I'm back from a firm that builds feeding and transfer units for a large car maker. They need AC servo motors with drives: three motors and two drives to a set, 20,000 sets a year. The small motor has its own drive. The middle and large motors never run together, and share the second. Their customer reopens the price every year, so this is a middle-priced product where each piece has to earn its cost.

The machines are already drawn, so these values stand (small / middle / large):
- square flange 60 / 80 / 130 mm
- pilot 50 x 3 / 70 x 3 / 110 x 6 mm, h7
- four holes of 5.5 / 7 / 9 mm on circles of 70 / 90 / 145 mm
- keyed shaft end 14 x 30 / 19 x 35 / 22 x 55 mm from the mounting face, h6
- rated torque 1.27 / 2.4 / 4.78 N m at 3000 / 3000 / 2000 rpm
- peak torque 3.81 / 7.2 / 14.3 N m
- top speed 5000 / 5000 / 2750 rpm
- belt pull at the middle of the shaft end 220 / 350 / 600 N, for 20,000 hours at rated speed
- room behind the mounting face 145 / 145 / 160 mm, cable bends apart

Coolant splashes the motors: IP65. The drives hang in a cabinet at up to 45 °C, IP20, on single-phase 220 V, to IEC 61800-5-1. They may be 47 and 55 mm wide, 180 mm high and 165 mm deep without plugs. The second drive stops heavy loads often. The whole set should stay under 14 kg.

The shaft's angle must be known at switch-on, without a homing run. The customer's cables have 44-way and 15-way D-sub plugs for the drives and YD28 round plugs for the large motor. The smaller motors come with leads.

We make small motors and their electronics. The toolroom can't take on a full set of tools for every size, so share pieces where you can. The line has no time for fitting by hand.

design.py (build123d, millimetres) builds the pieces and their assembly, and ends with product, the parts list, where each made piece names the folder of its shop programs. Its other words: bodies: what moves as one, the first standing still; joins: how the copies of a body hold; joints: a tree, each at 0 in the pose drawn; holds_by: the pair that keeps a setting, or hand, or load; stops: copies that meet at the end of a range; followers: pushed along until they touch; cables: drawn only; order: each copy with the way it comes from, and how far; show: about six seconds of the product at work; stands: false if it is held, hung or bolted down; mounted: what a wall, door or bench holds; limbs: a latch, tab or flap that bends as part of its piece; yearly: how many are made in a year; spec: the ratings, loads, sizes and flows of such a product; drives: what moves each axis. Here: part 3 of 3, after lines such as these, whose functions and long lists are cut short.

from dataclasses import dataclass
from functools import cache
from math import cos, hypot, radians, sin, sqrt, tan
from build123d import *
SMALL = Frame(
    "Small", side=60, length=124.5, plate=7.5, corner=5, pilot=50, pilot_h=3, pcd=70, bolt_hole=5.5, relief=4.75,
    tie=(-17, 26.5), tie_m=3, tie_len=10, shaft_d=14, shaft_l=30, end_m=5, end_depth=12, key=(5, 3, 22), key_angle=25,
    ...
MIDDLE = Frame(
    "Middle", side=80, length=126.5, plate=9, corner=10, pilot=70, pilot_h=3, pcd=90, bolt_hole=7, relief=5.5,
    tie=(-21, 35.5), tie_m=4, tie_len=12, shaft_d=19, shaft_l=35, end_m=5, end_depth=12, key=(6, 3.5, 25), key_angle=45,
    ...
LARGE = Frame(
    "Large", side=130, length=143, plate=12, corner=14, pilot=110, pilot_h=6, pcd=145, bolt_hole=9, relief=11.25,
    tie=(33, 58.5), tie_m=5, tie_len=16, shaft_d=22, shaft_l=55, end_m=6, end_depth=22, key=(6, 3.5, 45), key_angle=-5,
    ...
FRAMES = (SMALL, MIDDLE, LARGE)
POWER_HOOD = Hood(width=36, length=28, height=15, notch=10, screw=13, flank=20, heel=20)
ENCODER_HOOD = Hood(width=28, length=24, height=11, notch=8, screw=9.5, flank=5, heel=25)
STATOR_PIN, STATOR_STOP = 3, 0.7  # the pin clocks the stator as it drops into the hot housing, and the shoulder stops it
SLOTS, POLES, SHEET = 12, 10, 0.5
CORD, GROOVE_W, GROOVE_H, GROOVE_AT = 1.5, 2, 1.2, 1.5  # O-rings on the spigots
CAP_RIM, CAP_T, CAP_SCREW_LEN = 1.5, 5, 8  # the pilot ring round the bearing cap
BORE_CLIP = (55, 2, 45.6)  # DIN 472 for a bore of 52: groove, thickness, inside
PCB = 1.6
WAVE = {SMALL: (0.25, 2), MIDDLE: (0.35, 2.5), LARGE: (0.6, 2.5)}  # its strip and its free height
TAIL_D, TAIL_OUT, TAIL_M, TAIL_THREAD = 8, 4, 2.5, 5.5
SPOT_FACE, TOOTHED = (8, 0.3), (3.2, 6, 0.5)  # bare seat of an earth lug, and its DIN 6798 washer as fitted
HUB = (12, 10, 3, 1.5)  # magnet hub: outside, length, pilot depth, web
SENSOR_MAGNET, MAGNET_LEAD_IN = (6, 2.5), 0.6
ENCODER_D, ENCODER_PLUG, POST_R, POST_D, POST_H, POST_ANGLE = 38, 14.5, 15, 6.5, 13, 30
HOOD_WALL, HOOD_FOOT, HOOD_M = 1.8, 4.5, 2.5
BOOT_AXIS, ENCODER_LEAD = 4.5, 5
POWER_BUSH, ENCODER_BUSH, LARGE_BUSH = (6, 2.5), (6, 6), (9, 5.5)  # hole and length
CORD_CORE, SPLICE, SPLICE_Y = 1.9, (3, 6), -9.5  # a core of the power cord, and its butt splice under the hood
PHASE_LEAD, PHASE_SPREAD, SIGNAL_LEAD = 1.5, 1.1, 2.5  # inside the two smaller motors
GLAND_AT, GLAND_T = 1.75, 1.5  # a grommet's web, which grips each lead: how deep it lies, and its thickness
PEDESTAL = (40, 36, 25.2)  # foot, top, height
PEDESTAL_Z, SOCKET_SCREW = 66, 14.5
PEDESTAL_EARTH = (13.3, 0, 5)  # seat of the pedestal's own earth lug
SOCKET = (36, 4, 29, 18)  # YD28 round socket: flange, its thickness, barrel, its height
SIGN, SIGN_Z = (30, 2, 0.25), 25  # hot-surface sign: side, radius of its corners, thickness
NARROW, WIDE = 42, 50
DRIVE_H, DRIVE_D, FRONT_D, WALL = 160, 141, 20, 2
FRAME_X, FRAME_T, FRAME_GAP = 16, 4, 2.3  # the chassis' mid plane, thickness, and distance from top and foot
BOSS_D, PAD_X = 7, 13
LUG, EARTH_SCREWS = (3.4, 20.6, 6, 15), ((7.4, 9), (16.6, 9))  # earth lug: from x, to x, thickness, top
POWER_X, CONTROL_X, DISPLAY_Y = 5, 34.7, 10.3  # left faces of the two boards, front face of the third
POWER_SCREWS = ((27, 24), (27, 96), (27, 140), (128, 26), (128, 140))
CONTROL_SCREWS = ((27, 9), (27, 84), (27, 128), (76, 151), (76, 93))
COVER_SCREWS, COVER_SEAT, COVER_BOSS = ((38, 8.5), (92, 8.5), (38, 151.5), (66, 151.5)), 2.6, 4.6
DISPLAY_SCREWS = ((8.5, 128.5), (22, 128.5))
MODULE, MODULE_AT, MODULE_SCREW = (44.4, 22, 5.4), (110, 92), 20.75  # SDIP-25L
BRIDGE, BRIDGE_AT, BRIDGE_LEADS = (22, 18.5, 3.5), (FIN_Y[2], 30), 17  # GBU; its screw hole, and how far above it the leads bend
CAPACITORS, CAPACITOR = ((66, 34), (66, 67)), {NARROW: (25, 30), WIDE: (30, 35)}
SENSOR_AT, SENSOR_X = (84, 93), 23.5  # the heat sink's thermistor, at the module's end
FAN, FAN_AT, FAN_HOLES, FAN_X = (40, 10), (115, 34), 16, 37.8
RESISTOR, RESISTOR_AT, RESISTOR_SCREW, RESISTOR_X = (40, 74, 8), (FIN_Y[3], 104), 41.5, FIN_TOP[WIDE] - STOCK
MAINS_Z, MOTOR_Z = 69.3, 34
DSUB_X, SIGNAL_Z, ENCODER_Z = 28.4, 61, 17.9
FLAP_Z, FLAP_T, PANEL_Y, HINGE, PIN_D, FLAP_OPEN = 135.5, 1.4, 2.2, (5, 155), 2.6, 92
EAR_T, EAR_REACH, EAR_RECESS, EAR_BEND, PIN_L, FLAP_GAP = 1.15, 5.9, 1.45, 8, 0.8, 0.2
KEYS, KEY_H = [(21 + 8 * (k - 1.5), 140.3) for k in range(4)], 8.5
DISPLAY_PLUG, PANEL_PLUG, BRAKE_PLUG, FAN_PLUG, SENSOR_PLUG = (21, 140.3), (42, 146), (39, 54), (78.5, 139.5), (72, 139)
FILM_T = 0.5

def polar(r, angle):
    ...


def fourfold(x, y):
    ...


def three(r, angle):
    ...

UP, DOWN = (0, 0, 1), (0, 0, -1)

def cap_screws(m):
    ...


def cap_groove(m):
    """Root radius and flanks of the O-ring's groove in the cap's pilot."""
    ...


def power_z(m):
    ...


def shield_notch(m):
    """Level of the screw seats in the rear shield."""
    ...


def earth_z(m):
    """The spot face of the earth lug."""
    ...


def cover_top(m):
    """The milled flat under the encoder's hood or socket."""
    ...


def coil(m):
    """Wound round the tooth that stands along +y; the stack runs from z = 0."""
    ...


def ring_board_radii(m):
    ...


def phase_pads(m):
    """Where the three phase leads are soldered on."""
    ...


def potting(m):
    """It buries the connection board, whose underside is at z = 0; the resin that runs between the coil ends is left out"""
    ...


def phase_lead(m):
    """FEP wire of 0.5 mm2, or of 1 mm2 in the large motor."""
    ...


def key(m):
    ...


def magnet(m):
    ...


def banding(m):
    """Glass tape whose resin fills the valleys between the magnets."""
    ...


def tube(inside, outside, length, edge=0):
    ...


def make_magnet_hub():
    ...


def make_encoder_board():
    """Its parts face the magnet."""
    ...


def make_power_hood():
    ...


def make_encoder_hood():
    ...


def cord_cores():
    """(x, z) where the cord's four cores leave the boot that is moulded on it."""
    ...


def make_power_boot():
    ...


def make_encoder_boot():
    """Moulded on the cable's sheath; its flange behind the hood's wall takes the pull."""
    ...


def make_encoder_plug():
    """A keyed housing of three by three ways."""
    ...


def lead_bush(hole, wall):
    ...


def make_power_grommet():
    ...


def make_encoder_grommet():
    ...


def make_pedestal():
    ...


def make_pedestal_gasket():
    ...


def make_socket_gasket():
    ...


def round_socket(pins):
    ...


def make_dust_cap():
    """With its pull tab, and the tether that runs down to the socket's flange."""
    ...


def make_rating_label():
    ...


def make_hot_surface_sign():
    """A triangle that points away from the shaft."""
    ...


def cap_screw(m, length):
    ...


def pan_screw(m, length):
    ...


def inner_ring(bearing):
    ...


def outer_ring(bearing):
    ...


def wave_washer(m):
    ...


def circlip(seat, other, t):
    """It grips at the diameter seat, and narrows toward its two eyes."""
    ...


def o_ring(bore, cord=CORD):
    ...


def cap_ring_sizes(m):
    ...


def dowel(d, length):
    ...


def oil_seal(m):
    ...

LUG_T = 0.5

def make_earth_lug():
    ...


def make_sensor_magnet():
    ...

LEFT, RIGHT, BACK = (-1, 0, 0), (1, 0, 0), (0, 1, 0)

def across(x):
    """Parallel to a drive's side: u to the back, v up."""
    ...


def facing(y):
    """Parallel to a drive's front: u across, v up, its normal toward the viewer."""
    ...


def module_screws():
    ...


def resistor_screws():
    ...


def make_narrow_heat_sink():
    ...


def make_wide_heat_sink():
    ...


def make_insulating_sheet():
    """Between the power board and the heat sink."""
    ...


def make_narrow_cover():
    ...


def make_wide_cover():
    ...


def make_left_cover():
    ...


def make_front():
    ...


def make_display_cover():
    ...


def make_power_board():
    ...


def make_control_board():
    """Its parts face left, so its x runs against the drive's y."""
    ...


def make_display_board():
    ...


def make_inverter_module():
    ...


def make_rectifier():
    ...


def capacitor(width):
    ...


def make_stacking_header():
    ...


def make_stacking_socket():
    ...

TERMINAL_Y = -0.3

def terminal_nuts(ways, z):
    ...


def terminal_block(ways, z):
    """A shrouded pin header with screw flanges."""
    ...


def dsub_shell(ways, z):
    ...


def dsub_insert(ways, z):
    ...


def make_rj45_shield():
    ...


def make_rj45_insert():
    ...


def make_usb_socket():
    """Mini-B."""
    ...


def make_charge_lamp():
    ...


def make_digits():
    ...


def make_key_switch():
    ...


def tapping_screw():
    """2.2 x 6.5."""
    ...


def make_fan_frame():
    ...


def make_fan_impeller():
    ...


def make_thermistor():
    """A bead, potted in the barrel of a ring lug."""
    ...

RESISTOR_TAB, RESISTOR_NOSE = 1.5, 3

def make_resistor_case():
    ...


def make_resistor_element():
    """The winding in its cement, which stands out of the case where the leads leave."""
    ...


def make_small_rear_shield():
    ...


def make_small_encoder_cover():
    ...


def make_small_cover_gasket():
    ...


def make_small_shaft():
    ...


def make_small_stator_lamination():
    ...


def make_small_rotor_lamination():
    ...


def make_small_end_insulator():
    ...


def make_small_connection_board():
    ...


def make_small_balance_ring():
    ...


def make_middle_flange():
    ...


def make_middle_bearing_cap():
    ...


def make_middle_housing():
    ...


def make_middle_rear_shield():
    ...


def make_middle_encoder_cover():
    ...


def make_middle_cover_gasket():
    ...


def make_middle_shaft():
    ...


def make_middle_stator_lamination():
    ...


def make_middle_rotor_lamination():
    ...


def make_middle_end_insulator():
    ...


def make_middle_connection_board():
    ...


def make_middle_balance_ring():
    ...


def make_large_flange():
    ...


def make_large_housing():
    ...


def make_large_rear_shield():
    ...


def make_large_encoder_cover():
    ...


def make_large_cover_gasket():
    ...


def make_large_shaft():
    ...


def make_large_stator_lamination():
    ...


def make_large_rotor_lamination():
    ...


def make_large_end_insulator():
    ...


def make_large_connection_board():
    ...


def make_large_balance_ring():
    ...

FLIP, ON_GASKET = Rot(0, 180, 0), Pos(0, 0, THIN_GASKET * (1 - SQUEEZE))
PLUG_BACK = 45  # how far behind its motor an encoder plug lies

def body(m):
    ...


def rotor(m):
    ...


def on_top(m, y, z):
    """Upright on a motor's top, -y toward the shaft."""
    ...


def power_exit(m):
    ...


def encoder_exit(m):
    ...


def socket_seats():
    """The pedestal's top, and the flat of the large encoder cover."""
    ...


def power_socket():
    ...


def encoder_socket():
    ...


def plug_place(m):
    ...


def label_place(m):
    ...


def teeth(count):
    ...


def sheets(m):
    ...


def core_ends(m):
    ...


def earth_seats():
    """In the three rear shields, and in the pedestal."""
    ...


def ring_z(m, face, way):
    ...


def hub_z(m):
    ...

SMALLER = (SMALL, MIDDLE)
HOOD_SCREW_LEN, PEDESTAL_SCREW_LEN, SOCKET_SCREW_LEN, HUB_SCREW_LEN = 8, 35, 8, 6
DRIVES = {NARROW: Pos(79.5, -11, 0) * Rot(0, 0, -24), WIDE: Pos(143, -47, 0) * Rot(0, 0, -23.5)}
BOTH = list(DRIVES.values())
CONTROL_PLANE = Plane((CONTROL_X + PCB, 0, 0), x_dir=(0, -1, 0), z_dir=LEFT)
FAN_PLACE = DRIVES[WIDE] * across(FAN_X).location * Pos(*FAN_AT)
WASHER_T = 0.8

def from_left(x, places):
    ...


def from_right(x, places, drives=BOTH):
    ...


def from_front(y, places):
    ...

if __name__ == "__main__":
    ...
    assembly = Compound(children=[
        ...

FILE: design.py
        body(SMALL) * Pos(0, 0, SMALL.rear_z) * outer_ring(SMALL.rear),  # Small rear bearing outer-1
        rotor(SMALL) * Pos(0, 0, SMALL.rear_z) * inner_ring(SMALL.rear),  # Small rear bearing inner-1
        body(SMALL) * Pos(0, 0, SMALL.rear_end) * wave_washer(SMALL),  # Small wave washer-1
        *[body(SMALL) * Pos(0, 0, ring_z(SMALL, *end)) * o_ring(SMALL.ring_bore) for end in ((SMALL.plate, 1), (SMALL.housing_end, -1))],  # Small O-ring
        *[body(SMALL) * place * make_small_stator_lamination() for place in sheets(SMALL)],  # Small stator lamination
        on_top(SMALL, SMALL.pin_tip, SMALL.pin_z) * dowel(STATOR_PIN, SMALL.pin_len),  # Small stator pin-1
        *[body(SMALL) * place * make_small_end_insulator() for place in (Pos(0, 0, SMALL.stack_z) * FLIP, Pos(0, 0, SMALL.stack_end))],  # Small end insulator
        *[body(SMALL) * Pos(0, 0, SMALL.stack_z) * place * coil(SMALL) for place in teeth(SLOTS)],  # Small coil
        body(SMALL) * Pos(0, 0, SMALL.board_z) * make_small_connection_board(),  # Small connection board-1
        body(SMALL) * Pos(0, 0, SMALL.board_z) * potting(SMALL),  # Small potting-1
        rotor(SMALL) * make_small_shaft(),  # Small shaft-1
        rotor(SMALL) * key(SMALL),  # Small key-1
        rotor(SMALL) * Pos(0, 0, SMALL.front_z - SMALL.clip[1]) * circlip(SMALL.clip[0], SMALL.clip[2], SMALL.clip[1]),  # Small shaft circlip-1
        *[rotor(SMALL) * place * make_small_balance_ring() for place in core_ends(SMALL)],  # Small balance ring
        *[rotor(SMALL) * place * make_small_rotor_lamination() for place in sheets(SMALL)],  # Small rotor lamination
        *[rotor(SMALL) * Pos(0, 0, SMALL.stack_z) * place * magnet(SMALL) for place in teeth(POLES)],  # Small magnet
        rotor(SMALL) * Pos(0, 0, SMALL.stack_z) * banding(SMALL),  # Small rotor banding-1
        body(SMALL) * make_small_rear_shield(),  # Small rear shield-1
        *[body(SMALL) * Pos(x, y, shield_notch(SMALL)) * cap_screw(SMALL.tie_m, SMALL.tie_len) for x, y in fourfold(*SMALL.tie)],  # Small shield screw, thread lock
        body(SMALL) * Pos(0, 0, SMALL.back) * make_small_cover_gasket(),  # Small cover gasket-1
        body(SMALL) * make_small_encoder_cover(),  # Small encoder cover-1
        *[body(SMALL) * Pos(x, y, SMALL.cover_seat) * cap_screw(SMALL.cover_m, SMALL.cover_len) for x, y in SMALL.cover_screws],  # Small cover screw, thread lock
        body(MIDDLE) * make_middle_housing(),  # Middle housing-1
        body(MIDDLE) * make_middle_flange(),  # Middle flange-1
        *[body(MIDDLE) * Pos(x, y, MIDDLE.notch_h) * FLIP * cap_screw(MIDDLE.tie_m, MIDDLE.tie_len) for x, y in fourfold(*MIDDLE.tie)],  # Middle flange screw, thread lock
        body(MIDDLE) * make_middle_bearing_cap(),  # Middle bearing cap-1
        body(MIDDLE) * Pos(0, 0, sum(cap_groove(MIDDLE)[1:]) / 2) * o_ring(*cap_ring_sizes(MIDDLE)),  # Middle cap O-ring-1
        *[body(MIDDLE) * Pos(x, y, MIDDLE.cap_m - MIDDLE.pilot_h) * FLIP * cap_screw(MIDDLE.cap_m, CAP_SCREW_LEN) for x, y in cap_screws(MIDDLE)],  # Middle cap screw, thread lock
        body(MIDDLE) * Pos(0, 0, MIDDLE.seal_z) * oil_seal(MIDDLE),  # Middle oil seal-1
        body(MIDDLE) * Pos(0, 0, MIDDLE.front_z) * outer_ring(MIDDLE.front),  # Middle front bearing outer-1
        rotor(MIDDLE) * Pos(0, 0, MIDDLE.front_z) * inner_ring(MIDDLE.front),  # Middle front bearing inner-1
        body(MIDDLE) * Pos(0, 0, MIDDLE.rear_z) * outer_ring(MIDDLE.rear),  # Middle rear bearing outer-1
        rotor(MIDDLE) * Pos(0, 0, MIDDLE.rear_z) * inner_ring(MIDDLE.rear),  # Middle rear bearing inner-1
        body(MIDDLE) * Pos(0, 0, MIDDLE.rear_end) * wave_washer(MIDDLE),  # Middle wave washer-1
        *[body(MIDDLE) * Pos(0, 0, ring_z(MIDDLE, *end)) * o_ring(MIDDLE.ring_bore) for end in ((MIDDLE.plate, 1), (MIDDLE.housing_end, -1))],  # Middle O-ring
        *[body(MIDDLE) * place * make_middle_stator_lamination() for place in sheets(MIDDLE)],  # Middle stator lamination
        on_top(MIDDLE, MIDDLE.pin_tip, MIDDLE.pin_z) * dowel(STATOR_PIN, MIDDLE.pin_len),  # Middle stator pin-1
        *[body(MIDDLE) * place * make_middle_end_insulator() for place in (Pos(0, 0, MIDDLE.stack_z) * FLIP, Pos(0, 0, MIDDLE.stack_end))],  # Middle end insulator
        *[body(MIDDLE) * Pos(0, 0, MIDDLE.stack_z) * place * coil(MIDDLE) for place in teeth(SLOTS)],  # Middle coil
        body(MIDDLE) * Pos(0, 0, MIDDLE.board_z) * make_middle_connection_board(),  # Middle connection board-1
        body(MIDDLE) * Pos(0, 0, MIDDLE.board_z) * potting(MIDDLE),  # Middle potting-1
        rotor(MIDDLE) * make_middle_shaft(),  # Middle shaft-1
        rotor(MIDDLE) * key(MIDDLE),  # Middle key-1
        rotor(MIDDLE) * Pos(0, 0, MIDDLE.front_z - MIDDLE.clip[1]) * circlip(MIDDLE.clip[0], MIDDLE.clip[2], MIDDLE.clip[1]),  # Middle shaft circlip-1
        *[rotor(MIDDLE) * place * make_middle_balance_ring() for place in core_ends(MIDDLE)],  # Middle balance ring
        *[rotor(MIDDLE) * place * make_middle_rotor_lamination() for place in sheets(MIDDLE)],  # Middle rotor lamination

        *[rotor(MIDDLE) * Pos(0, 0, MIDDLE.stack_z) * place * magnet(MIDDLE) for place in teeth(POLES)],  # Middle magnet
        rotor(MIDDLE) * Pos(0, 0, MIDDLE.stack_z) * banding(MIDDLE),  # Middle rotor banding-1
        body(MIDDLE) * make_middle_rear_shield(),  # Middle rear shield-1
        *[body(MIDDLE) * Pos(x, y, shield_notch(MIDDLE)) * cap_screw(MIDDLE.tie_m, MIDDLE.tie_len) for x, y in fourfold(*MIDDLE.tie)],  # Middle shield screw, thread lock
        body(MIDDLE) * Pos(0, 0, MIDDLE.back) * make_middle_cover_gasket(),  # Middle cover gasket-1
        body(MIDDLE) * make_middle_encoder_cover(),  # Middle encoder cover-1
        *[body(MIDDLE) * Pos(x, y, MIDDLE.cover_seat) * cap_screw(MIDDLE.cover_m, MIDDLE.cover_len) for x, y in MIDDLE.cover_screws],  # Middle cover screw, thread lock
        body(LARGE) * make_large_housing(),  # Large housing-1
        body(LARGE) * make_large_flange(),  # Large flange-1
        *[body(LARGE) * Pos(x, y, LARGE.notch_h) * FLIP * cap_screw(LARGE.tie_m, LARGE.tie_len) for x, y in fourfold(*LARGE.tie)],  # Large flange screw, thread lock
        body(LARGE) * Pos(0, 0, LARGE.front_end) * circlip(BORE_CLIP[0], BORE_CLIP[2], BORE_CLIP[1]),  # Large bore circlip-1
        body(LARGE) * Pos(0, 0, LARGE.seal_z) * oil_seal(LARGE),  # Large oil seal-1
        body(LARGE) * Pos(0, 0, LARGE.front_z) * outer_ring(LARGE.front),  # Large front bearing outer-1
        rotor(LARGE) * Pos(0, 0, LARGE.front_z) * inner_ring(LARGE.front),  # Large front bearing inner-1
        body(LARGE) * Pos(0, 0, LARGE.rear_z) * outer_ring(LARGE.rear),  # Large rear bearing outer-1
        rotor(LARGE) * Pos(0, 0, LARGE.rear_z) * inner_ring(LARGE.rear),  # Large rear bearing inner-1
        body(LARGE) * Pos(0, 0, LARGE.rear_end) * wave_washer(LARGE),  # Large wave washer-1
        *[body(LARGE) * Pos(0, 0, ring_z(LARGE, *end)) * o_ring(LARGE.ring_bore) for end in ((LARGE.plate, 1), (LARGE.housing_end, -1))],  # Large O-ring
        *[body(LARGE) * place * make_large_stator_lamination() for place in sheets(LARGE)],  # Large stator lamination
        on_top(LARGE, LARGE.pin_tip, LARGE.pin_z) * dowel(STATOR_PIN, LARGE.pin_len),  # Large stator pin-1
        *[body(LARGE) * place * make_large_end_insulator() for place in (Pos(0, 0, LARGE.stack_z) * FLIP, Pos(0, 0, LARGE.stack_end))],  # Large end insulator
        *[body(LARGE) * Pos(0, 0, LARGE.stack_z) * place * coil(LARGE) for place in teeth(SLOTS)],  # Large coil
        body(LARGE) * Pos(0, 0, LARGE.board_z) * make_large_connection_board(),  # Large connection board-1
        body(LARGE) * Pos(0, 0, LARGE.board_z) * potting(LARGE),  # Large potting-1
        rotor(LARGE) * make_large_shaft(),  # Large shaft-1
        rotor(LARGE) * key(LARGE),  # Large key-1
        rotor(LARGE) * Pos(0, 0, LARGE.front_z - LARGE.clip[1]) * circlip(LARGE.clip[0], LARGE.clip[2], LARGE.clip[1]),  # Large shaft circlip-1
        *[rotor(LARGE) * place * make_large_balance_ring() for place in core_ends(LARGE)],  # Large balance ring
        *[rotor(LARGE) * place * make_large_rotor_lamination() for place in sheets(LARGE)],  # Large rotor lamination
        *[rotor(LARGE) * Pos(0, 0, LARGE.stack_z) * place * magnet(LARGE) for place in teeth(POLES)],  # Large magnet
        rotor(LARGE) * Pos(0, 0, LARGE.stack_z) * banding(LARGE),  # Large rotor banding-1
        body(LARGE) * make_large_rear_shield(),  # Large rear shield-1
        *[body(LARGE) * Pos(x, y, shield_notch(LARGE)) * cap_screw(LARGE.tie_m, LARGE.tie_len) for x, y in fourfold(*LARGE.tie)],  # Large shield screw, thread lock
        body(LARGE) * Pos(0, 0, LARGE.back) * make_large_cover_gasket(),  # Large cover gasket-1
        body(LARGE) * make_large_encoder_cover(),  # Large encoder cover-1
        *[body(LARGE) * Pos(x, y, LARGE.cover_seat) * cap_screw(LARGE.cover_m, LARGE.cover_len) for x, y in LARGE.cover_screws],  # Large cover screw, thread lock
        *[seat * make_earth_lug() for seat in earth_seats()],  # Earth lug
        *[seat * Pos(0, 0, LUG_T) * tube(*TOOTHED) for seat in earth_seats()],  # Toothed washer
        *[seat * Pos(0, 0, LUG_T + TOOTHED[2]) * pan_screw(3, 6) for seat in earth_seats()],  # Motor earth screw
        *[rotor(m) * Pos(0, 0, hub_z(m)) * make_magnet_hub() for m in FRAMES],  # Magnet hub
        *[rotor(m) * Pos(0, 0, hub_z(m) + HUB[2] + HUB[3]) * cap_screw(TAIL_M, HUB_SCREW_LEN) for m in FRAMES],  # Hub screw, thread lock
        *[rotor(m) * Pos(0, 0, hub_z(m) + HUB[1] - SENSOR_MAGNET[1]) * make_sensor_magnet() for m in FRAMES],  # Encoder magnet
        *[body(m) * Pos(0, 0, m.back + POST_H + PCB) * FLIP * make_encoder_board() for m in FRAMES],  # Encoder board
        *[body(m) * Pos(x, y, m.back + POST_H + PCB) * pan_screw(3, 6) for m in FRAMES for x, y in three(POST_R, POST_ANGLE)],  # Encoder screw, thread lock
        *[power_exit(m) * make_power_hood() for m in SMALLER],  # Power hood
        *[encoder_exit(m) * make_encoder_hood() for m in SMALLER],  # Encoder hood
        *[place(m) * Pos(*p, HOOD_FOOT) * cap_screw(HOOD_M, HOOD_SCREW_LEN) for m in SMALLER for place, size in ((power_exit, POWER_HOOD), (encoder_exit, ENCODER_HOOD)) for p in size.screws],  # Hood screw, thread lock
        *[on_top(m, m.half, m.lead_z) * make_power_grommet() for m in SMALLER],  # Power grommet
        *[encoder_exit(m) * make_encoder_grommet() for m in SMALLER],  # Encoder grommet
        on_top(LARGE, LARGE.half, LARGE.lead_z) * lead_bush(*LARGE_BUSH),  # Large lead bush-1
        *[power_exit(m) * make_power_boot() for m in SMALLER],  # Power lead
        *[power_exit(m) * facing(SPLICE_Y + SPLICE[1]).location * Pos(*core) * tube(CORD_CORE, *SPLICE) for m in SMALLER for core in cord_cores()],  # Lead splice
        *[encoder_exit(m) * make_encoder_boot() for m in SMALLER],  # Encoder lead boot
        *[plug_place(m) * make_encoder_plug() for m in SMALLER],  # Encoder plug
        power_exit(LARGE) * make_pedestal_gasket(),  # Pedestal gasket-1
        power_exit(LARGE) * ON_GASKET * make_pedestal(),  # Pedestal-1
        *[place * make_socket_gasket() for place in socket_seats()],  # Socket gasket
        power_socket() * round_socket(4),  # Power socket-1
        *[power_socket() * Pos(x, y, SOCKET[1]) * cap_screw(3, PEDESTAL_SCREW_LEN) for x, y in fourfold(SOCKET_SCREW, SOCKET_SCREW)],  # Pedestal screw, thread lock
        encoder_socket() * round_socket(15),  # Encoder socket-1
        *[encoder_socket() * Pos(x, y, SOCKET[1]) * cap_screw(3, SOCKET_SCREW_LEN) for x, y in fourfold(SOCKET_SCREW, SOCKET_SCREW)],  # Socket screw, thread lock
        *[place * make_dust_cap() for place in (power_socket(), encoder_socket())],  # Dust cap
        *[label_place(m) * make_rating_label() for m in FRAMES],  # Rating label
        *[on_top(m, m.half, SIGN_Z) * make_hot_surface_sign() for m in FRAMES],  # Hot surface sign
        DRIVES[NARROW] * make_narrow_heat_sink(),  # Narrow heat sink-1
        DRIVES[WIDE] * make_wide_heat_sink(),  # Wide heat sink-1
        DRIVES[NARROW] * make_narrow_cover(),  # Narrow cover-1
        DRIVES[WIDE] * make_wide_cover(),  # Wide cover-1
        *[drive * make_left_cover() for drive in BOTH],  # Left cover
        *[place * pan_screw(3, 6) for place in from_left(COVER_SEAT, COVER_SCREWS)],  # Left cover screw
        *[drive * make_front() for drive in BOTH],  # Front
        *[drive * make_display_cover() for drive in BOTH],  # Display cover
        *[drive * across(FRAME_X - FRAME_T / 2 - FILM_T).location * make_insulating_sheet() for drive in BOTH],  # Insulating sheet
        *[drive * make_inverter_module() for drive in BOTH],  # Inverter module
        *[place * pan_screw(3, 10) for place in from_left(PAD_X - MODULE[2], module_screws())],  # Module screw
        *[drive * make_rectifier() for drive in BOTH],  # Rectifier
        *[place * pan_screw(3, 8) for place in from_left(PAD_X - BRIDGE[2], [BRIDGE_AT])],  # Rectifier screw
        *[place * make_thermistor() for place in from_right(SENSOR_X, [SENSOR_AT])],  # Thermistor
        *[place * pan_screw(3, 6) for place in from_right(SENSOR_X + LUG_T, [SENSOR_AT])],  # Thermistor screw
        *[drive * across(POWER_X).location * make_power_board() for drive in BOTH],  # Power board
        *[place * pan_screw(3, 6) for place in from_left(POWER_X, POWER_SCREWS)],  # Power board screw
        *[place * capacitor(NARROW) for place in from_right(POWER_X + PCB, CAPACITORS, BOTH[:1])],  # Narrow bus capacitor
        *[place * capacitor(WIDE) for place in from_right(POWER_X + PCB, CAPACITORS, BOTH[1:])],  # Wide bus capacitor
        *[drive * terminal_block(6, MAINS_Z) for drive in BOTH],  # Mains terminal
        *[drive * terminal_block(3, MOTOR_Z) for drive in BOTH],  # Motor terminal
        *[place * tube(2.2, 4, 5) for place in from_front(TERMINAL_Y + 5, terminal_nuts(6, MAINS_Z) + terminal_nuts(3, MOTOR_Z))],  # Terminal nut
        *[drive * make_charge_lamp() for drive in BOTH],  # Charge lamp
        *[drive * make_stacking_header() for drive in BOTH],  # Stacking header
        *[drive * CONTROL_PLANE.location * make_control_board() for drive in BOTH],  # Control board
        *[place * pan_screw(3, 6) for place in from_right(CONTROL_X + PCB, CONTROL_SCREWS)],  # Control board screw
        *[drive * make_stacking_socket() for drive in BOTH],  # Stacking socket
        *[drive * dsub_shell(44, SIGNAL_Z) for drive in BOTH],  # CN1 shell
        *[drive * dsub_insert(44, SIGNAL_Z) for drive in BOTH],  # CN1 signal socket
        *[drive * dsub_shell(15, ENCODER_Z) for drive in BOTH],  # CN2 shell
        *[drive * dsub_insert(15, ENCODER_Z) for drive in BOTH],  # CN2 encoder socket
        *[drive * make_rj45_shield() for drive in BOTH],  # CN3 shield
        *[drive * make_rj45_insert() for drive in BOTH],  # CN3 bus socket
        *[drive * make_usb_socket() for drive in BOTH],  # CN4 USB socket
        *[drive * facing(DISPLAY_Y + PCB).location * make_display_board() for drive in BOTH],  # Display board
        *[place * FLIP * tapping_screw() for place in from_front(DISPLAY_Y + PCB, DISPLAY_SCREWS)],  # Display screw
        *[drive * make_digits() for drive in BOTH],  # LED display
        *[place * make_key_switch() for place in from_front(DISPLAY_Y, KEYS)],  # Key switch
        *[place * tube(4.3, 9, WASHER_T) for place in from_front(0, EARTH_SCREWS)],  # Earth washer
        *[place * pan_screw(4, 8) for place in from_front(-WASHER_T, EARTH_SCREWS)],  # Earth screw
        FAN_PLACE * make_fan_frame(),  # Fan frame-1
        FAN_PLACE * make_fan_impeller(),  # Fan impeller-1
        DRIVES[WIDE] * make_resistor_case(),  # Resistor case-1
        DRIVES[WIDE] * make_resistor_element(),  # Braking resistor-1
        *[place * pan_screw(3, 6) for place in from_right(RESISTOR_X + RESISTOR_TAB, resistor_screws(), BOTH[1:])],  # Resistor screw
    ])

# ---------------------------------------------------------------- the product


def at(place, *point):
    return [round(v, 3) for v in (place * Pos(*point)).position]


def way(place, *direction):
    return [round(b - a, 5) for a, b in zip(place.position, (place * Pos(*direction)).position)]


def copies(name, count, first=1):
    return [f"{name}-{first + k}" for k in range(count)]


def put(names, side, travel):
    return {"put": [names] if isinstance(names, str) else names, "from": side, "travel": travel}


def made(name, material, finish, **more):
    return {name: {"folder": name.lower().replace(" ", "_"), "material": material, "finish": finish, **more}}


def bought(name, what, finish=None, material=None, grams=None, **more):
    words = {"bought": what, "finish": finish, "material": material, "grams": grams, **more}
    return {name: {k: v for k, v in words.items() if v is not None}}


BLACK, SCREW_BLACK = "#2b2c30 paint", "blackened steel"
RATING = {SMALL: (1.27, 3.81, 5000), MIDDLE: (2.4, 7.2, 5000), LARGE: (4.78, 14.3, 2750)}  # rated and peak N m, top rpm
WINDING = {SMALL: (0.5, 40, 9), MIDDLE: (0.67, 36, 15), LARGE: (0.95, 54, 42)}  # wire, turns, grams of a coil
# With warm magnets they give 1.4, 2.6 and 5.4 N m at 2.8, 4.5 and 4.8 A, and 3.9, 7.4 and 15 N m at three times that.

# The thread lock also seals the threads that go through a motor's wall.


def motor_pieces(m):
    n, (wire, turns, grams), tie = m.name, WINDING[m], f"ISO4762 M{m.tie_m}x{m.tie_len}"
    pieces = {
        **made(f"{n} housing", "aluminium 6063-T6", BLACK),
        **made(f"{n} flange", "aluminium A380", "aluminium", inside=BLACK),  # black all over but for its machined faces
        **made(f"{n} rear shield", "aluminium A380", BLACK),
        **made(f"{n} encoder cover", "aluminium A380", BLACK),
        **made(f"{n} cover gasket", "rubber NBR", "black rubber"),
        **made(f"{n} shaft", "steel C45", "steel"),
        **made(f"{n} stator lamination", "electrical steel M400-50A", "steel"),
        **made(f"{n} rotor lamination", "electrical steel M400-50A", "steel"),
        **made(f"{n} end insulator", "PA6-GF30 V0", "#e6dfc8 plastic"),
        **made(f"{n} connection board", "FR4", "green"),
        **made(f"{n} balance ring", "aluminium 6061-T6", "aluminium"),
        **bought(f"{n} flange screw, thread lock", tie, SCREW_BLACK),
        **bought(f"{n} shield screw, thread lock", tie, SCREW_BLACK),
        **bought(f"{n} cover screw, thread lock", f"ISO4762 M{m.cover_m}x{m.cover_len}", SCREW_BLACK),
        **bought(f"{n} oil seal", f"radial shaft seal DIN 3760 {m.front[1]} x {m.seal[0]} x {m.seal[1]}", "#6b3a30 rubber", "rubber FKM"),
        **bought(f"{n} wave washer", f"wave spring washer for a bearing of {m.rear[2]}, three waves, strip {WAVE[m][0]}, free height {WAVE[m][1]}", "steel", "spring steel", flexible=True),
        **bought(f"{n} O-ring", f"ORING {m.ring_bore}x{CORD}", "black rubber", "rubber NBR"),
        **bought(f"{n} stator pin", f"ISO2338 {STATOR_PIN}x{m.pin_len}"),
        **bought(f"{n} coil", f"enamelled copper wire {wire} mm, class F, {turns} turns over an aramid slot liner", "copper", "copper", grams),
        **bought(f"{n} potting", "epoxy potting resin, class F", "black plastic", "resin"),
        **bought(f"{n} key", f"parallel key DIN 6885 {m.key[0]} x {m.key[0]} x {m.key[2]}", "steel", "steel C45"),
        **bought(f"{n} shaft circlip", f"circlip DIN 471 {m.front[1]} x {m.clip[1]}", SCREW_BLACK, "spring steel", flexible=True),
        **bought(f"{n} magnet", f"NdFeB loaf magnet N38SH {m.stack} x {m.magnet[2]} x {m.magnet[0]}", "nickel", "steel"),
        **bought(f"{n} rotor banding", "resin-filled glass banding tape 0.2 mm", "#d9cf9a plastic", "phenolic laminate"),
    }
    for end, bearing in (("front", m.front), ("rear", m.rear)):
        for ring in ("outer", "inner"):
            pieces |= bought(f"{n} {end} bearing {ring}", f"BEARING {bearing[0]}")  # sealed, on a k5 seat and in an H7 bore
    if m.cap_r:
        return {**pieces, **made(f"{n} bearing cap", "aluminium 6061-T6", "#38393c paint"), **bought(f"{n} cap screw, thread lock", f"ISO4762 M{m.cap_m}x{CAP_SCREW_LEN}", SCREW_BLACK),
                **bought(f"{n} cap O-ring", "ORING {}x{}".format(*cap_ring_sizes(m)), "black rubber", "rubber NBR")}
    return pieces | bought(f"{n} bore circlip", f"circlip DIN 472 {m.front[2]} x {BORE_CLIP[1]}", SCREW_BLACK, "spring steel", flexible=True)


def rotor_copies(m):
    n, k = m.name, FRAMES.index(m) + 1
    return [*(f"{n} {part}-1" for part in ("shaft", "key", "shaft circlip", "front bearing inner", "rear bearing inner", "rotor banding")),
            *copies(f"{n} balance ring", 2), *copies(f"{n} rotor lamination", m.sheets), *copies(f"{n} magnet", POLES),
            f"Magnet hub-{k}", f"Hub screw, thread lock-{k}", f"Encoder magnet-{k}"]


def motor_joins(m):
    n, k = m.name, FRAMES.index(m) + 1
    shaft, housing, stator, core = f"{n} shaft-1", f"{n} housing-1", copies(f"{n} stator lamination", m.sheets), copies(f"{n} rotor lamination", m.sheets)
    insulators, coils, magnets = copies(f"{n} end insulator", 2), copies(f"{n} coil", SLOTS), copies(f"{n} magnet", POLES)
    return [*([sheet, housing, "press"] for sheet in stator),  # a shrink fit, the housing at 200 C
            *([sheet, under, "press"] for pack in (stator, core) for under, sheet in zip(pack, pack[1:])),  # the interlocks, which the die's last stroke presses home
            [f"{n} stator pin-1", housing, "press"],
            *([part, shaft, "press"] for part in (*core, *copies(f"{n} balance ring", 2), f"{n} front bearing inner-1", f"{n} rear bearing inner-1", f"{n} key-1")),
            [insulators[0], stator[0], "glue"], [insulators[1], stator[-1], "glue"],  # the impregnating resin, which binds the whole stator
            *([c, insulators[1], "tie"] for c in coils),
            [f"{n} connection board-1", insulators[1], "glue"], [f"{n} potting-1", f"{n} connection board-1", "glue"],
            *([c, f"{n} connection board-1", "solder"] for c in coils),
            *([piece, f"{n} rotor banding-1", "glue"] for piece in (*magnets, *copies(f"{n} balance ring", 2))),  # each magnet is first glued to its flat on the core
            [f"{n} oil seal-1", f"{n} bearing cap-1" if m.cap_r else f"{n} flange-1", "press"],
            *([[f"Power grommet-{k}", housing, "press"], [f"Encoder grommet-{k}", f"{n} encoder cover-1", "press"]] if m.cap_r else [["Large lead bush-1", housing, "press"]]),
            *([splice, f"Power lead-{k}", "crimp"] for splice in copies("Lead splice", 4, 4 * k - 3) if m.cap_r),
            [f"Encoder magnet-{k}", f"Magnet hub-{k}", "glue"], [f"Rating label-{k}", housing, "glue"], [f"Hot surface sign-{k}", housing, "glue"]]


def motor_order(m):
    n, k, place = m.name, FRAMES.index(m) + 1, body(m)
    rear, front, up = way(place, 0, 0, 1), way(place, 0, 0, -1), [0, 0, 1]

    def bearing(end):
        return [f"{n} {end} bearing outer-1", f"{n} {end} bearing inner-1"]

    def pack(part):
        """It stacks itself in the die, and leaves it as one piece."""
        first, *others = copies(f"{n} {part} lamination", m.sheets)
        return {"group": f"{n} {part} pack", "steps": [{"put": [first]}, *(put(sheet, rear, 2) for sheet in others)]}

    def earthing(j, side):
        return [put(f"{part}-{j}", side, 12) for part in ("Earth lug", "Toothed washer", "Motor earth screw")]

    if m.cap_r:
        hood_screws = copies("Hood screw, thread lock", 4, 4 * k - 3)
        outlet = [put(f"Encoder grommet-{k}", up, 10), put(f"Encoder lead boot-{k}", up, 20), put(f"Encoder hood-{k}", up, 25), put(hood_screws[2:], up, 25)]
    else:
        outlet = [put("Socket gasket-2", up, 10), put("Encoder socket-1", up, 10), put(copies("Socket screw, thread lock", 4), up, 45)]
    steps = [
        pack("stator"), pack("rotor"),
        # the three phase leads are soldered to the board before it is potted
        {"group": f"{n} stator", "steps": [
            {"put": [f"@{n} stator pack"]}, put(f"{n} end insulator-1", front, 10), put(f"{n} end insulator-2", rear, 10),
            {"put": copies(f"{n} coil", SLOTS), "in_place": "wound"}, put(f"{n} connection board-1", rear, 10), {"put": [f"{n} potting-1"], "in_place": "poured"}]},
        {"group": f"{n} front", "steps": [
            {"put": [f"{n} flange-1"]}, put(f"{n} O-ring-1", rear, 20),
            *([put(bearing("front"), front, 30)] if m.cap_r else [put(bearing("front"), rear, 30), put(f"{n} bore circlip-1", rear, 12)])]},
        *([{"group": f"{n} cap", "steps": [{"put": [f"{n} bearing cap-1"]}, put(f"{n} cap O-ring-1", rear, 5)]}] if m.cap_r else []),
        # a sleeve presses each bearing on by its inner ring: the front one while the shaft stands on its bare rear shoulder, the rear one while it stands on its front end
        {"group": f"{n} rotor", "steps": [
            {"put": [f"{n} shaft-1"]}, put(f"{n} balance ring-1", rear, 90), put(f"@{n} rotor pack", rear, 85), put(f"{n} balance ring-2", rear, 40),
            *(put(piece, way(rotor(m) * turn_to, 0, 1, 0), 10) for piece, turn_to in zip(copies(f"{n} magnet", POLES), teeth(POLES))),
            {"put": [f"{n} rotor banding-1"], "in_place": "wound"}, put(f"@{n} front", front, 90), put(f"{n} shaft circlip-1", front, 65),
            *([put(f"@{n} cap", front, 45), put(copies(f"{n} cap screw, thread lock", 3), front, 15)] if m.cap_r else []), put(bearing("rear"), rear, 30)]},
        {"group": f"{n} shield", "steps": [
            {"put": [f"{n} rear shield-1"]}, put(f"{n} O-ring-2", front, 15), put(f"{n} wave washer-1", front, 25), *earthing(k, front)]},
        # the cover takes its lead first; that is plugged into the encoder while the cover is held off by the lead's loop
        {"group": f"{n} cover", "steps": [{"put": [f"{n} encoder cover-1"]}, *outlet]},
        put(f"{n} housing-1", up, 20), put(f"{n} stator pin-1", up, 8), put(f"@{n} stator", rear, 85),
        # the bare ends of the phase leads and of the shield's earth lead go out through the housing while both its ends are open
        put(f"@{n} shield", rear, 20), put(copies(f"{n} shield screw, thread lock", 4), rear, 25), put(f"Power grommet-{k}" if m.cap_r else "Large lead bush-1", up, 10),
        put(f"@{n} rotor", front, 105), put(copies(f"{n} flange screw, thread lock", 4), front, 25),
        put(f"{n} oil seal-1", front, 65), put(f"{n} key-1", way(rotor(m), 0, 1, 0), 8),
        put(f"Magnet hub-{k}", rear, 20), put(f"Hub screw, thread lock-{k}", rear, 20), put(f"Encoder magnet-{k}", rear, 10),
        put(f"Encoder board-{k}", rear, 10), put(copies("Encoder screw, thread lock", 3, 3 * k - 2), rear, 12),
        put(f"{n} cover gasket-1", rear, 25), put(f"@{n} cover", rear, 25), put(copies(f"{n} cover screw, thread lock", 4), rear, 50),
        put(f"Rating label-{k}", way(label_place(m), 0, 0, 1), 5), put(f"Hot surface sign-{k}", up, 5)]
    if m.cap_r:
        # the four leads are crimped to the cord's cores outside the motor, and laid under the hood
        return steps + [{"group": f"{n} cord", "steps": [{"put": [f"Power lead-{k}"]}, *(put(splice, rear, 5) for splice in copies("Lead splice", 4, 4 * k - 3))]},
                        put(f"@{n} cord", up, 20), put(f"Power hood-{k}", up, 25), put(hood_screws[:2], up, 25), put(f"Encoder plug-{k}", up, 20)]
    # the leads are soldered to the socket above the pedestal, and coil up in it
    return steps + [{"group": "pedestal", "steps": [{"put": ["Pedestal-1"]}, *earthing(k + 1, DOWN)]},
                    put("Pedestal gasket-1", up, 10), put("@pedestal", up, 10), put("Socket gasket-1", up, 10), put("Power socket-1", up, 10),
                    put(copies("Pedestal screw, thread lock", 4), up, 45), put(copies("Dust cap", 2), up, 30)]


MOTOR_FITTINGS = {
    **made("Magnet hub", "brass C360", "brass"),
    **made("Encoder board", "FR4", "green"),
    **made("Power hood", "PA6-GF30 V0", "#2e2f34 plastic"),
    **made("Encoder hood", "PA6-GF30 V0", "#2e2f34 plastic"),
    **made("Pedestal", "aluminium A380", BLACK),
    **made("Pedestal gasket", "rubber NBR", "black rubber"),
    **made("Socket gasket", "rubber NBR", "black rubber"),
    **made("Rating label", "PET", "#a9aaa5 plastic"),
    **bought("Hot surface sign", f"self-adhesive hot-surface sign ISO 7010 W017, side {SIGN[0]}, for 120 C", "#f2c200 plastic", "PET"),
    **bought("Earth lug", "ring terminal M3 for 1 mm2", "tin", "copper"),
    **bought("Toothed washer", "serrated lock washer DIN 6798 A 3.2, captive on its screw", "zinc steel", "spring steel"),
    **bought("Motor earth screw", "ISO7045 M3x6"),
    **bought("Encoder screw, thread lock", "ISO7045 M3x6"),
    **bought("Hub screw, thread lock", f"ISO4762 M{TAIL_M}x{HUB_SCREW_LEN}"),
    **bought("Hood screw, thread lock", f"ISO4762 M{HOOD_M}x{HOOD_SCREW_LEN}", SCREW_BLACK),
    **bought("Pedestal screw, thread lock", f"ISO4762 M3x{PEDESTAL_SCREW_LEN}", SCREW_BLACK),
    **bought("Socket screw, thread lock", f"ISO4762 M3x{SOCKET_SCREW_LEN}", SCREW_BLACK),
    **bought("Encoder magnet", f"NdFeB disc magnet N35SH {SENSOR_MAGNET[0]} x {SENSOR_MAGNET[1]}, diametrally magnetised", "nickel", "steel"),
    **bought("Power lead", "four-core power cord 4 x 0.5 mm2, 300 V, cross-linked and coolant-proof, with moulded strain relief boot and 4-pin plug, cord and boot for 125 C", "#232428 rubber", "rubber", 6),
    **bought("Lead splice", "crimp butt connector for 0.5 mm2, in a sealing heat-shrink sleeve, 600 V, 125 C", "#b8332b plastic", "PA6", 0.2),
    **bought("Encoder lead boot", "screened encoder cable, two pairs, 5 mm, cross-linked and coolant-proof, with moulded-on strain relief boot, both for 125 C", "black rubber", "rubber", 1),
    **bought("Power grommet", f"sealing grommet for four leads of {PHASE_LEAD} in a hole of {POWER_BUSH[0]}", "black rubber", "rubber NBR"),
    **bought("Encoder grommet", f"slit sealing grommet for a lead of {SIGNAL_LEAD} in a hole of {ENCODER_BUSH[0]}", "black rubber", "rubber NBR"),
    **bought("Large lead bush", f"insulating cable bush for a hole of {LARGE_BUSH[0]}", "black rubber", "rubber NBR"),
    **bought("Encoder plug", "keyed 9-pin encoder plug, 4.2 mm pitch", "white plastic", "PA6", 5),
    **bought("Power socket", "round flange socket YD28, 4 pins, 500 V 25 A, its earth pin bonded to the shell", BLACK, "zinc", 55),
    **bought("Encoder socket", "round flange socket YD28, 15 pins, 250 V 5 A", BLACK, "zinc", 55),
    **bought("Dust cap", "dust cap for a YD28 socket, with tether", "#2a2b2e rubber", "rubber", 7),
}

GREY, DARK = "#4b4e56 plastic", "#393b40 plastic"
DSUB_44, DSUB_15, RJ45_PAIR, FAN_UNIT = "D-sub socket, 44 ways, right angle", "D-sub socket, 15 ways, right angle", "shielded RJ45 socket, two ports", "brushless fan motor with impeller, 40 x 40 x 10, 12 V 1 W"
RESISTOR_UNIT = "aluminium-cased braking resistor 45 ohm 60 W, with thermal fuse and double-insulated leads"
DRIVE_PIECES = {
    **made("Narrow heat sink", "aluminium A380", "aluminium"),
    **made("Wide heat sink", "aluminium A380", "aluminium"),
    **made("Narrow cover", "PC-ABS V0", DARK),
    **made("Wide cover", "PC-ABS V0", DARK),
    **made("Left cover", "PC-ABS V0", DARK),
    **made("Front", "PC-ABS V0", GREY),
    **made("Display cover", "PC", "#15161b plastic"),
    **made("Insulating sheet", "PC V0", "black plastic"),
    **made("Power board", "FR4", "green"),
    **made("Control board", "FR4", "green"),
    **made("Display board", "FR4", "green"),
    **{name: {"bought": "ISO7045 M3x6"} for name in ("Left cover screw", "Power board screw", "Control board screw", "Resistor screw", "Thermistor screw")},
    **bought("Module screw", "ISO7045 M3x10"),
    **bought("Rectifier screw", "ISO7045 M3x8"),
    **bought("Display screw", "TAPPING 2.2x6.5"),
    **bought("Earth screw", "ISO7045 M4x8"),
    **bought("Earth washer", "ISO7089 M4"),
    # module, rectifier and braking resistor lie on thermal paste
    **bought("Inverter module", "IGBT power module STGIPS30C60, 600 V 30 A", "black plastic", "bakelite", 14),
    **bought("Thermistor", "NTC thermistor 10k, insulated in an M3 ring lug", "tin", "copper", 1),
    **bought("Rectifier", "bridge rectifier GBU2508, 800 V 25 A", "black plastic", "bakelite", 4),
    **bought("Narrow bus capacitor", "snap-in electrolytic capacitor 330 uF 400 V, 25 x 30, ripple 1.5 A at 105 C", "#1d3f9a plastic", "aluminium", 22),
    **bought("Wide bus capacitor", "snap-in electrolytic capacitor 560 uF 400 V, 30 x 35, ripple 2.2 A at 105 C", "#1d3f9a plastic", "aluminium", 38),
    **bought("Mains terminal", "flanged pin header, 6 ways, 5.08 pitch, 320 V 16 A", "#17181a plastic", "PA6 V0", 4),
    **bought("Motor terminal", "flanged pin header, 3 ways, 5.08 pitch, 320 V 16 A", "#17181a plastic", "PA6 V0", 2.5),
    **bought("Terminal nut", "brass flange bush M2.5 of a pin header", "brass", "brass C360"),
    **bought("Charge lamp", "red light-emitting diode, 3 mm, 2 mA", "#3a0d0d plastic", "acrylic"),
    **bought("Stacking header", "stacking pin header 2 x 13, 2.54 pitch", "black plastic", "PBT-GF30 V0", 4),
    **bought("Stacking socket", "pin socket 2 x 13, 2.54 pitch", "black plastic", "PBT-GF30 V0", 2),
    **bought("CN1 shell", DSUB_44, "nickel", "steel DC01", 8),
    **bought("CN1 signal socket", DSUB_44, "#222327 plastic", "PBT-GF30 V0", 12),
    **bought("CN2 shell", DSUB_15, "nickel", "steel DC01", 5),
    **bought("CN2 encoder socket", DSUB_15, "#222327 plastic", "PBT-GF30 V0", 6),
    **bought("CN3 shield", RJ45_PAIR, "nickel", "brass C260", 3),
    **bought("CN3 bus socket", RJ45_PAIR, "#17181a plastic", "PBT-GF30 V0", 6),
    **bought("CN4 USB socket", "USB mini-B socket", "nickel", "brass C260", 1),
    **bought("LED display", "five-digit seven-segment display, 0.25 inch, common cathode", "#5a1414 plastic", "ABS", 2),
    **bought("Key switch", f"tact switch 6 x 6 x {KEY_H}, 12 V 50 mA", "#1a1a1c plastic", "PA6", 0.3),
    **bought("Fan frame", FAN_UNIT, "black plastic", "PBT-GF30 V0", 10),
    **bought("Fan impeller", FAN_UNIT, "black plastic", "PBT-GF30 V0", 6),
    **bought("Resistor case", RESISTOR_UNIT, "aluminium", "aluminium 6063-T6", 25),
    **bought("Braking resistor", RESISTOR_UNIT, "white", "ceramic", 30),
}
NAMES = {NARROW: "Narrow", WIDE: "Wide"}


def on_boards(width):
    """What is soldered to the power, control and display board before they are fitted."""
    k = list(DRIVES).index(width) + 1
    return ([*copies(f"{NAMES[width]} bus capacitor", 2), *(f"{n}-{k}" for n in ("Mains terminal", "Motor terminal", "Charge lamp", "Stacking header"))],
            [f"{n}-{k}" for n in ("CN1 signal socket", "CN2 encoder socket", "CN3 bus socket", "CN4 USB socket", "Stacking socket")],
            [f"LED display-{k}", *copies("Key switch", 4, 4 * k - 3)])


def drive_joins(width):
    n, k, (power, control, display) = NAMES[width], list(DRIVES).index(width) + 1, on_boards(width)
    return [*([part, f"Power board-{k}", "solder"] for part in (*power, f"Inverter module-{k}", f"Rectifier-{k}")),
            *([part, f"Control board-{k}", "solder"] for part in control), *([part, f"Display board-{k}", "solder"] for part in display),
            *([nut, f"{'Mains' if j < 2 else 'Motor'} terminal-{k}", "press"] for j, nut in enumerate(copies("Terminal nut", 4, 4 * k - 3))),
            [f"Insulating sheet-{k}", f"{n} heat sink-1", "glue"], [f"{n} cover-1", f"{n} heat sink-1", "snap"],
            [f"Front-{k}", f"{n} cover-1", "snap"], [f"Front-{k}", f"Left cover-{k}", "snap"]]


def drive_order(width):
    n, k, place, (power, control, display) = NAMES[width], list(DRIVES).index(width) + 1, DRIVES[width], on_boards(width)
    left, right, front, back = (way(place, *d) for d in (LEFT, RIGHT, (0, -1, 0), BACK))

    def mine(name, count):
        return copies(name, count, count * (k - 1) + 1)

    return [
        {"group": f"{n} power board", "steps": [{"put": mine("Power board", 1)}, put(power, right, 10), put(mine("Terminal nut", 4), front, 10)]},
        {"group": f"{n} control board", "steps": [
            {"put": mine("Control board", 1)}, *(put([socket, f"{shell}-{k}"], left, 10) for socket, shell in zip(control, ("CN1 shell", "CN2 shell", "CN3 shield"))), put(control[3:], left, 10)]},
        {"group": f"{n} display board", "steps": [{"put": mine("Display board", 1)}, put(display, front, 10)]},
        {"group": f"{n} front", "steps": [{"put": mine("Front", 1)}, put(f"@{n} display board", back, 30), put(mine("Display screw", 2), back, 25)]},
        {"put": [f"{n} heat sink-1"]}, put(mine("Insulating sheet", 1), left, 20), put(mine("Inverter module", 1) + mine("Rectifier", 1), left, 20),
        put(mine("Module screw", 2) + mine("Rectifier screw", 1), left, 20), put(f"@{n} power board", left, 45), put(mine("Power board screw", 5), left, 12),
        *([put(["Resistor case-1", "Braking resistor-1"], right, 20), put(copies("Resistor screw", 2), right, 20), put(["Fan frame-1", "Fan impeller-1"], right, 15)] if width == WIDE else []),
        put(mine("Thermistor", 1), right, 25), put(mine("Thermistor screw", 1), right, 25),
        # the display's lead is plugged into the control board first; its loop lets the front stand 60 mm off for the other plug
        put(f"@{n} control board", right, 35), put(mine("Control board screw", 5), right, 15),
        put(mine("Left cover", 1), left, 15), put(mine("Left cover screw", 4), left, 10), put(f"{n} cover-1", right, 42),
        put(f"@{n} front", front, 36), put(mine("Display cover", 1), front, 10), *(put(washer, front, 5) for washer in mine("Earth washer", 2)), put(mine("Earth screw", 2), front, 12)]

def motor_cables(m):
    """Phase and earth leads from the connection board and the shield, and the encoder's lead."""
    place, board, lug = body(m), m.board_z + PCB, earth_z(m) - 2

    def lead(d, colour, points):
        return {"d": d, "finish": colour, "through": [["frame", at(place, *p), way(place, *w)] for p, w in points]}

    outer, out, rear, ahead = ring_board_radii(m)[1], (0, 1, 0), UP, DOWN
    cables, socket = [], m.half + PEDESTAL[2] - 2.2
    for j, colour in enumerate(("red", "blue", "black", "#9fbf2a")):
        side, row = 1 if j % 2 else -1, 1 if j < 2 else -1
        start = [((*phase_pads(m)[j], board), rear)] if j < 3 else [((m.earth[0], 7, lug), out), ((*polar(outer - 4, 50), lug - 1), (-0.8, 0.6, 0))]
        if m.cap_r:
            x, core, splice = side * (2 + 0.9 * row), cord_cores()[0][0], power_z(m) + SPLICE_Y + SPLICE[1]
            route = [((PHASE_SPREAD * side, m.half - GLAND_AT, m.lead_z + PHASE_SPREAD * row), out), ((x, m.half + 7.3, m.lead_z + 7.5), out), ((x, m.half + 11.8, m.lead_z + 3), ahead),
                     ((core * side, m.half + BOOT_AXIS + core * row, splice), ahead)]
        else:
            x, dz, y = 1.5 * side, 1.5 * row, m.half + 9 + 2.1 * j
            route = [((x, outer + 2.5, board + 0.5), (0, 0.3, -1)), ((x, m.half - 2, m.lead_z + dz), out), ((11, y, PEDESTAL_Z), ahead), ((2, y + 0.5, PEDESTAL_Z - 10), (-1, 0, 0)),
                     ((2.5 * x, socket, PEDESTAL_Z + 2.5 * dz), out)]
        cables.append(lead(phase_lead(m), f"{colour} rubber", start + route))
    # the encoder's lead makes a loop behind the board
    rim, behind = ENCODER_D / 2 + 3, m.back + POST_H + PCB + 2.5
    loop = [((0, ENCODER_D / 2 - 1.5, m.back + POST_H - 2), out), ((4, rim, behind - 3), rear), ((6.5, 13, behind), (0, -1, 0)), ((8.5, -1, behind), (0, -1, 0)), ((0, -9.5, behind), (-1, 0, 0)),
            ((-8.5, -1, behind), out), ((-6.5, 13, behind), out)]
    if not m.cap_r:
        x, _, seat = PEDESTAL_EARTH
        return cables + [lead(SIGNAL_LEAD, "grey rubber", [*loop, ((0, cover_top(m) - 2.6, m.exit_z), out)]),
                         lead(phase_lead(m), "#9fbf2a rubber", [((-x, m.half + seat - 1, PEDESTAL_Z + 7), rear), ((-7, m.half + 12, PEDESTAL_Z + 9), out), ((3.75, socket, PEDESTAL_Z - 3.75), out)])]
    top, mouth = m.half + BOOT_AXIS, m.exit_z + ENCODER_HOOD.length / 2
    return cables + [lead(SIGNAL_LEAD, "grey rubber", [*loop, ((-4, rim - 0.5, behind - 3), ahead), ((0, m.half - ENCODER_BUSH[1], m.exit_z), out), ((0, m.half - GLAND_AT, m.exit_z), out), ((0, top, mouth - 3.6), rear)]),
                     lead(ENCODER_LEAD, "black rubber", [((0, top, mouth - 3.6), rear), ((0, top, mouth + 5), rear), ((0, 5, mouth + 25), (0, -1, 0)), ((0, 7 - m.half, m.length + PLUG_BACK), rear)])]


def drive_cables(width):
    def lead(d, colour, points):
        return {"d": d, "finish": colour, "through": [["frame", at(DRIVES[width], *p), way(DRIVES[width], *w)] for p, w in points]}

    ahead, board = (0, -1, 0), POWER_X + PCB
    cables = [lead(1, "grey rubber", [((DISPLAY_PLUG[0] + d, DISPLAY_Y + PCB + 4, DISPLAY_PLUG[1]), BACK), ((23 + d, 62, 142), BACK), ((23 + d, 68.5, 148.5), UP), ((23 + d, 62, 155), ahead),
                                      ((23 + d, 48, 153), ahead), ((CONTROL_X - 4, PANEL_PLUG[0] + d, PANEL_PLUG[1]), RIGHT)]) for d in (-1.5, -0.5, 0.5, 1.5)]
    cables += [lead(1, "black rubber", [((SENSOR_X + 1.5, SENSOR_AT[0] + d, SENSOR_AT[1] + 12), UP), ((SENSOR_X + 2, SENSOR_AT[0] - 2 + d, 126), UP),
                                        ((board + 6, SENSOR_PLUG[0], SENSOR_PLUG[1] + d), LEFT)]) for d in (-1, 1)]
    if width == WIDE:
        (y, z), (w, length, _) = RESISTOR_AT, RESISTOR
        cables += [lead(2, "white rubber", [((RESISTOR_X + 4, y - w / 2 - RESISTOR_NOSE, z - length / 2 + 6 + dz), ahead), ((45, 84, 68 + dz), ahead), ((44.5, 62, 51 + dz), ahead), ((35, 52.5, 51 + dz), LEFT),
                                            ((board + 7, BRAKE_PLUG[0] - 2 * dz, BRAKE_PLUG[1]), LEFT)]) for dz in (-2, 2)]
        cables += [lead(1, f"{colour} rubber", [((FAN_X + 6 + dx, FAN_AT[0] - FAN[0] / 2, FAN_AT[1] + 16), ahead), ((45 + dx, 90, 60), UP), ((45 + dx, 90, 82), UP), ((39.5 + dx, 85.5, 105), UP), ((30 + dx, 84.5, 128), UP),
                                                ((board + 6, FAN_PLUG[0], FAN_PLUG[1] + dx), LEFT)]) for colour, dx in (("red", -1), ("black", 1))]
    return cables


SHAFTS = [f"{m.name.lower()} shaft" for m in FRAMES]
FLAPS = [f"{NAMES[width].lower()} display cover" for width in DRIVES]

product = {
    "name": "DA180 AC servo motors with drives",
    "yearly": 20000,
    "pieces": {**motor_pieces(SMALL), **motor_pieces(MIDDLE), **motor_pieces(LARGE), **MOTOR_FITTINGS, **DRIVE_PIECES},
    "bodies": {"frame": ["Large housing-1"], **{f"{m.name.lower()} rotor": rotor_copies(m) for m in FRAMES}, "impeller": ["Fan impeller-1"],
               **{flap: [f"Display cover-{k + 1}"] for k, flap in enumerate(FLAPS)}},
    "joins": [*(join for m in FRAMES for join in motor_joins(m)), ["Dust cap-1", "Power socket-1", "press"], ["Dust cap-2", "Encoder socket-1", "press"],
              *drive_joins(NARROW), *drive_joins(WIDE)],
    "joints": [
        *({"name": joint, "type": "hinge", "on": "frame", "moves": f"{m.name.lower()} rotor", "at": at(body(m), 0, 0, 0), "axis": way(body(m), *DOWN)} for joint, m in zip(SHAFTS, FRAMES)),
        {"name": "fan", "type": "hinge", "on": "frame", "moves": "impeller", "at": at(FAN_PLACE, 0, 0, FAN[1] / 2), "axis": way(FAN_PLACE, *UP)},
        *({"name": flap, "type": "hinge", "on": "frame", "moves": flap, "at": at(drive, NARROW / 2, *HINGE), "axis": way(drive, *LEFT), "range": [0, FLAP_OPEN],
           "holds_by": [f"Display cover-{k}", f"Front-{k}"]} for k, (flap, drive) in enumerate(zip(FLAPS, BOTH), 1))],
    "stops": [{"joint": flap, "at": end, "between": [f"Display cover-{k + 1}", f"Front-{k + 1}"]} for k, flap in enumerate(FLAPS) for end in (0, FLAP_OPEN)],
    # the ears spread to go over the pins and the nubs, and the plate between them bows as well
    "limbs": [{"name": f"{flap}'s {side} ear", "of": f"Display cover-{k + 1}", "box": [[x - 1.5, FLAP_T + 0.1, HINGE[1] - 6], [x + 1.5, 2 * HINGE[0] + 1, DRIVE_H + 1]],
               "at": at(BOTH[k], x, FLAP_T + 0.1, HINGE[1]), "axis": axis, "range": [0, EAR_BEND]}
              for k, flap in enumerate(FLAPS) for side, x, axis in (("left", FLAP_GAP + EAR_T / 2, UP), ("right", NARROW - FLAP_GAP - EAR_T / 2, DOWN))],
    "followers": [{"joint": ear, "between": [ear, f"Front-{k}"], "toward": -1} for k, flap in enumerate(FLAPS, 1) for ear in (f"{flap}'s left ear", f"{flap}'s right ear")],
    "drives": [
        *({"joint": joint, "by": [f"{m.name} coil-1", f"{m.name} rotor banding-1"], "rated": RATING[m][0], "peak": RATING[m][1], "speed": 6 * RATING[m][2], "brake": False} for joint, m in zip(SHAFTS, FRAMES)),
        {"joint": "fan", "by": ["Fan frame-1", "Fan impeller-1"], "rated": 0.001, "peak": 0.002, "speed": 36000, "brake": False}],
    # Rails of each drive:
    #   mains 220 V, 9.1 A at most, at L1 and L2 of the mains terminal, behind the cabinet's breaker and contactor, which the stop button drops
    #     it passes a fuse of 15 A, the inrush relay of 16 A and the rectifier of 25 A
    #   bus 311 V from the rectifier, 4.5 A; it feeds the inverter module (30 A, tripping at 28; the peak's crest is 20.4), the brake transistor, the flyback and the charge lamp
    #     each capacitor carries 4 A of ripple (1.6 in the narrow drive), and bears twice its 105 C rating in air of 65 C or less
    #   12 V 0.85 A, isolated, from the flyback: inrush relay, fan, and the converters for 15 V (gates, current sensors and monitor, 0.1 A) and 5 V (control board, encoder, 0.8 A)
    #   3.3 V 0.3 A on the control board
    # Loads:
    #   small motor, 8.4 A peak: narrow drive's U, V, W; red, blue and black leads and the earth lead from its power lead
    #   middle or large motor, 13.5 or 14.4 A peak: wide drive's U, V, W; the same leads from the power lead or socket
    #   encoders, 5 V 0.06 A and RS-485: CN2; grey lead from the encoder board to its socket, or to the hood and on in black to its plug
    #   fan: its transistor on the power board, red and black leads; braking resistor: brake transistor, two white leads; display and keys: four grey leads
    #   thermistor: the controller's input by way of the power board, two black leads
    # The link from B2 to B3 sits in the mains plug, and comes out for an outside resistor; a plug in the last drive's free port ends the RS-485 line.
    # The mains lead and the cables between drives and motors are the machine builder's. No motor has a brake.
    # The narrow drive has the same power board, with smaller capacitors, and nothing on the sockets for fan and resistor.
    "cables": [*(cable for m in FRAMES for cable in motor_cables(m)), *drive_cables(NARROW), *drive_cables(WIDE)],
    "order": [*(step for m in FRAMES for step in motor_order(m)),
              *(step for width, n in NAMES.items() for step in ({"group": f"{n} drive", "steps": drive_order(width)}, put(f"@{n} drive", [0, 0, 1], 170)))],
    "show": [{"move": dict.fromkeys(FLAPS, 85), "seconds": 0.8}, {"move": dict.fromkeys(FLAPS, 0), "seconds": 0.7},
             {"move": {**dict(zip(SHAFTS, (1080, 720, 360))), "fan": 1440}, "seconds": 2.5},
             {"move": {**dict(zip(SHAFTS, (900, 540, 180))), "fan": 2160}, "seconds": 1},
             {"move": {**dict(zip(SHAFTS, (1440, 1080, 720))), "fan": 2880}, "seconds": 1.5}],
    # each motor is bolted to its machine by the flange, and each drive is screwed to the cabinet's panel by its back plate
    "stands": False, "mounted": [*(f"{m.name} flange-1" for m in FRAMES), *(f"{n} heat sink-1" for n in NAMES.values())],
    "spec": {
        "grams": 12600,
        "volts": 220, "watts": 1400, "ambient": 45,
        "mates": [[f"{m.name} flange-1", f"PCD {m.pcd}"] for m in FRAMES],
        "loads": [*({"joint": joint, "newton_metres": RATING[m][1]} for joint, m in zip(SHAFTS, FRAMES))]},
}
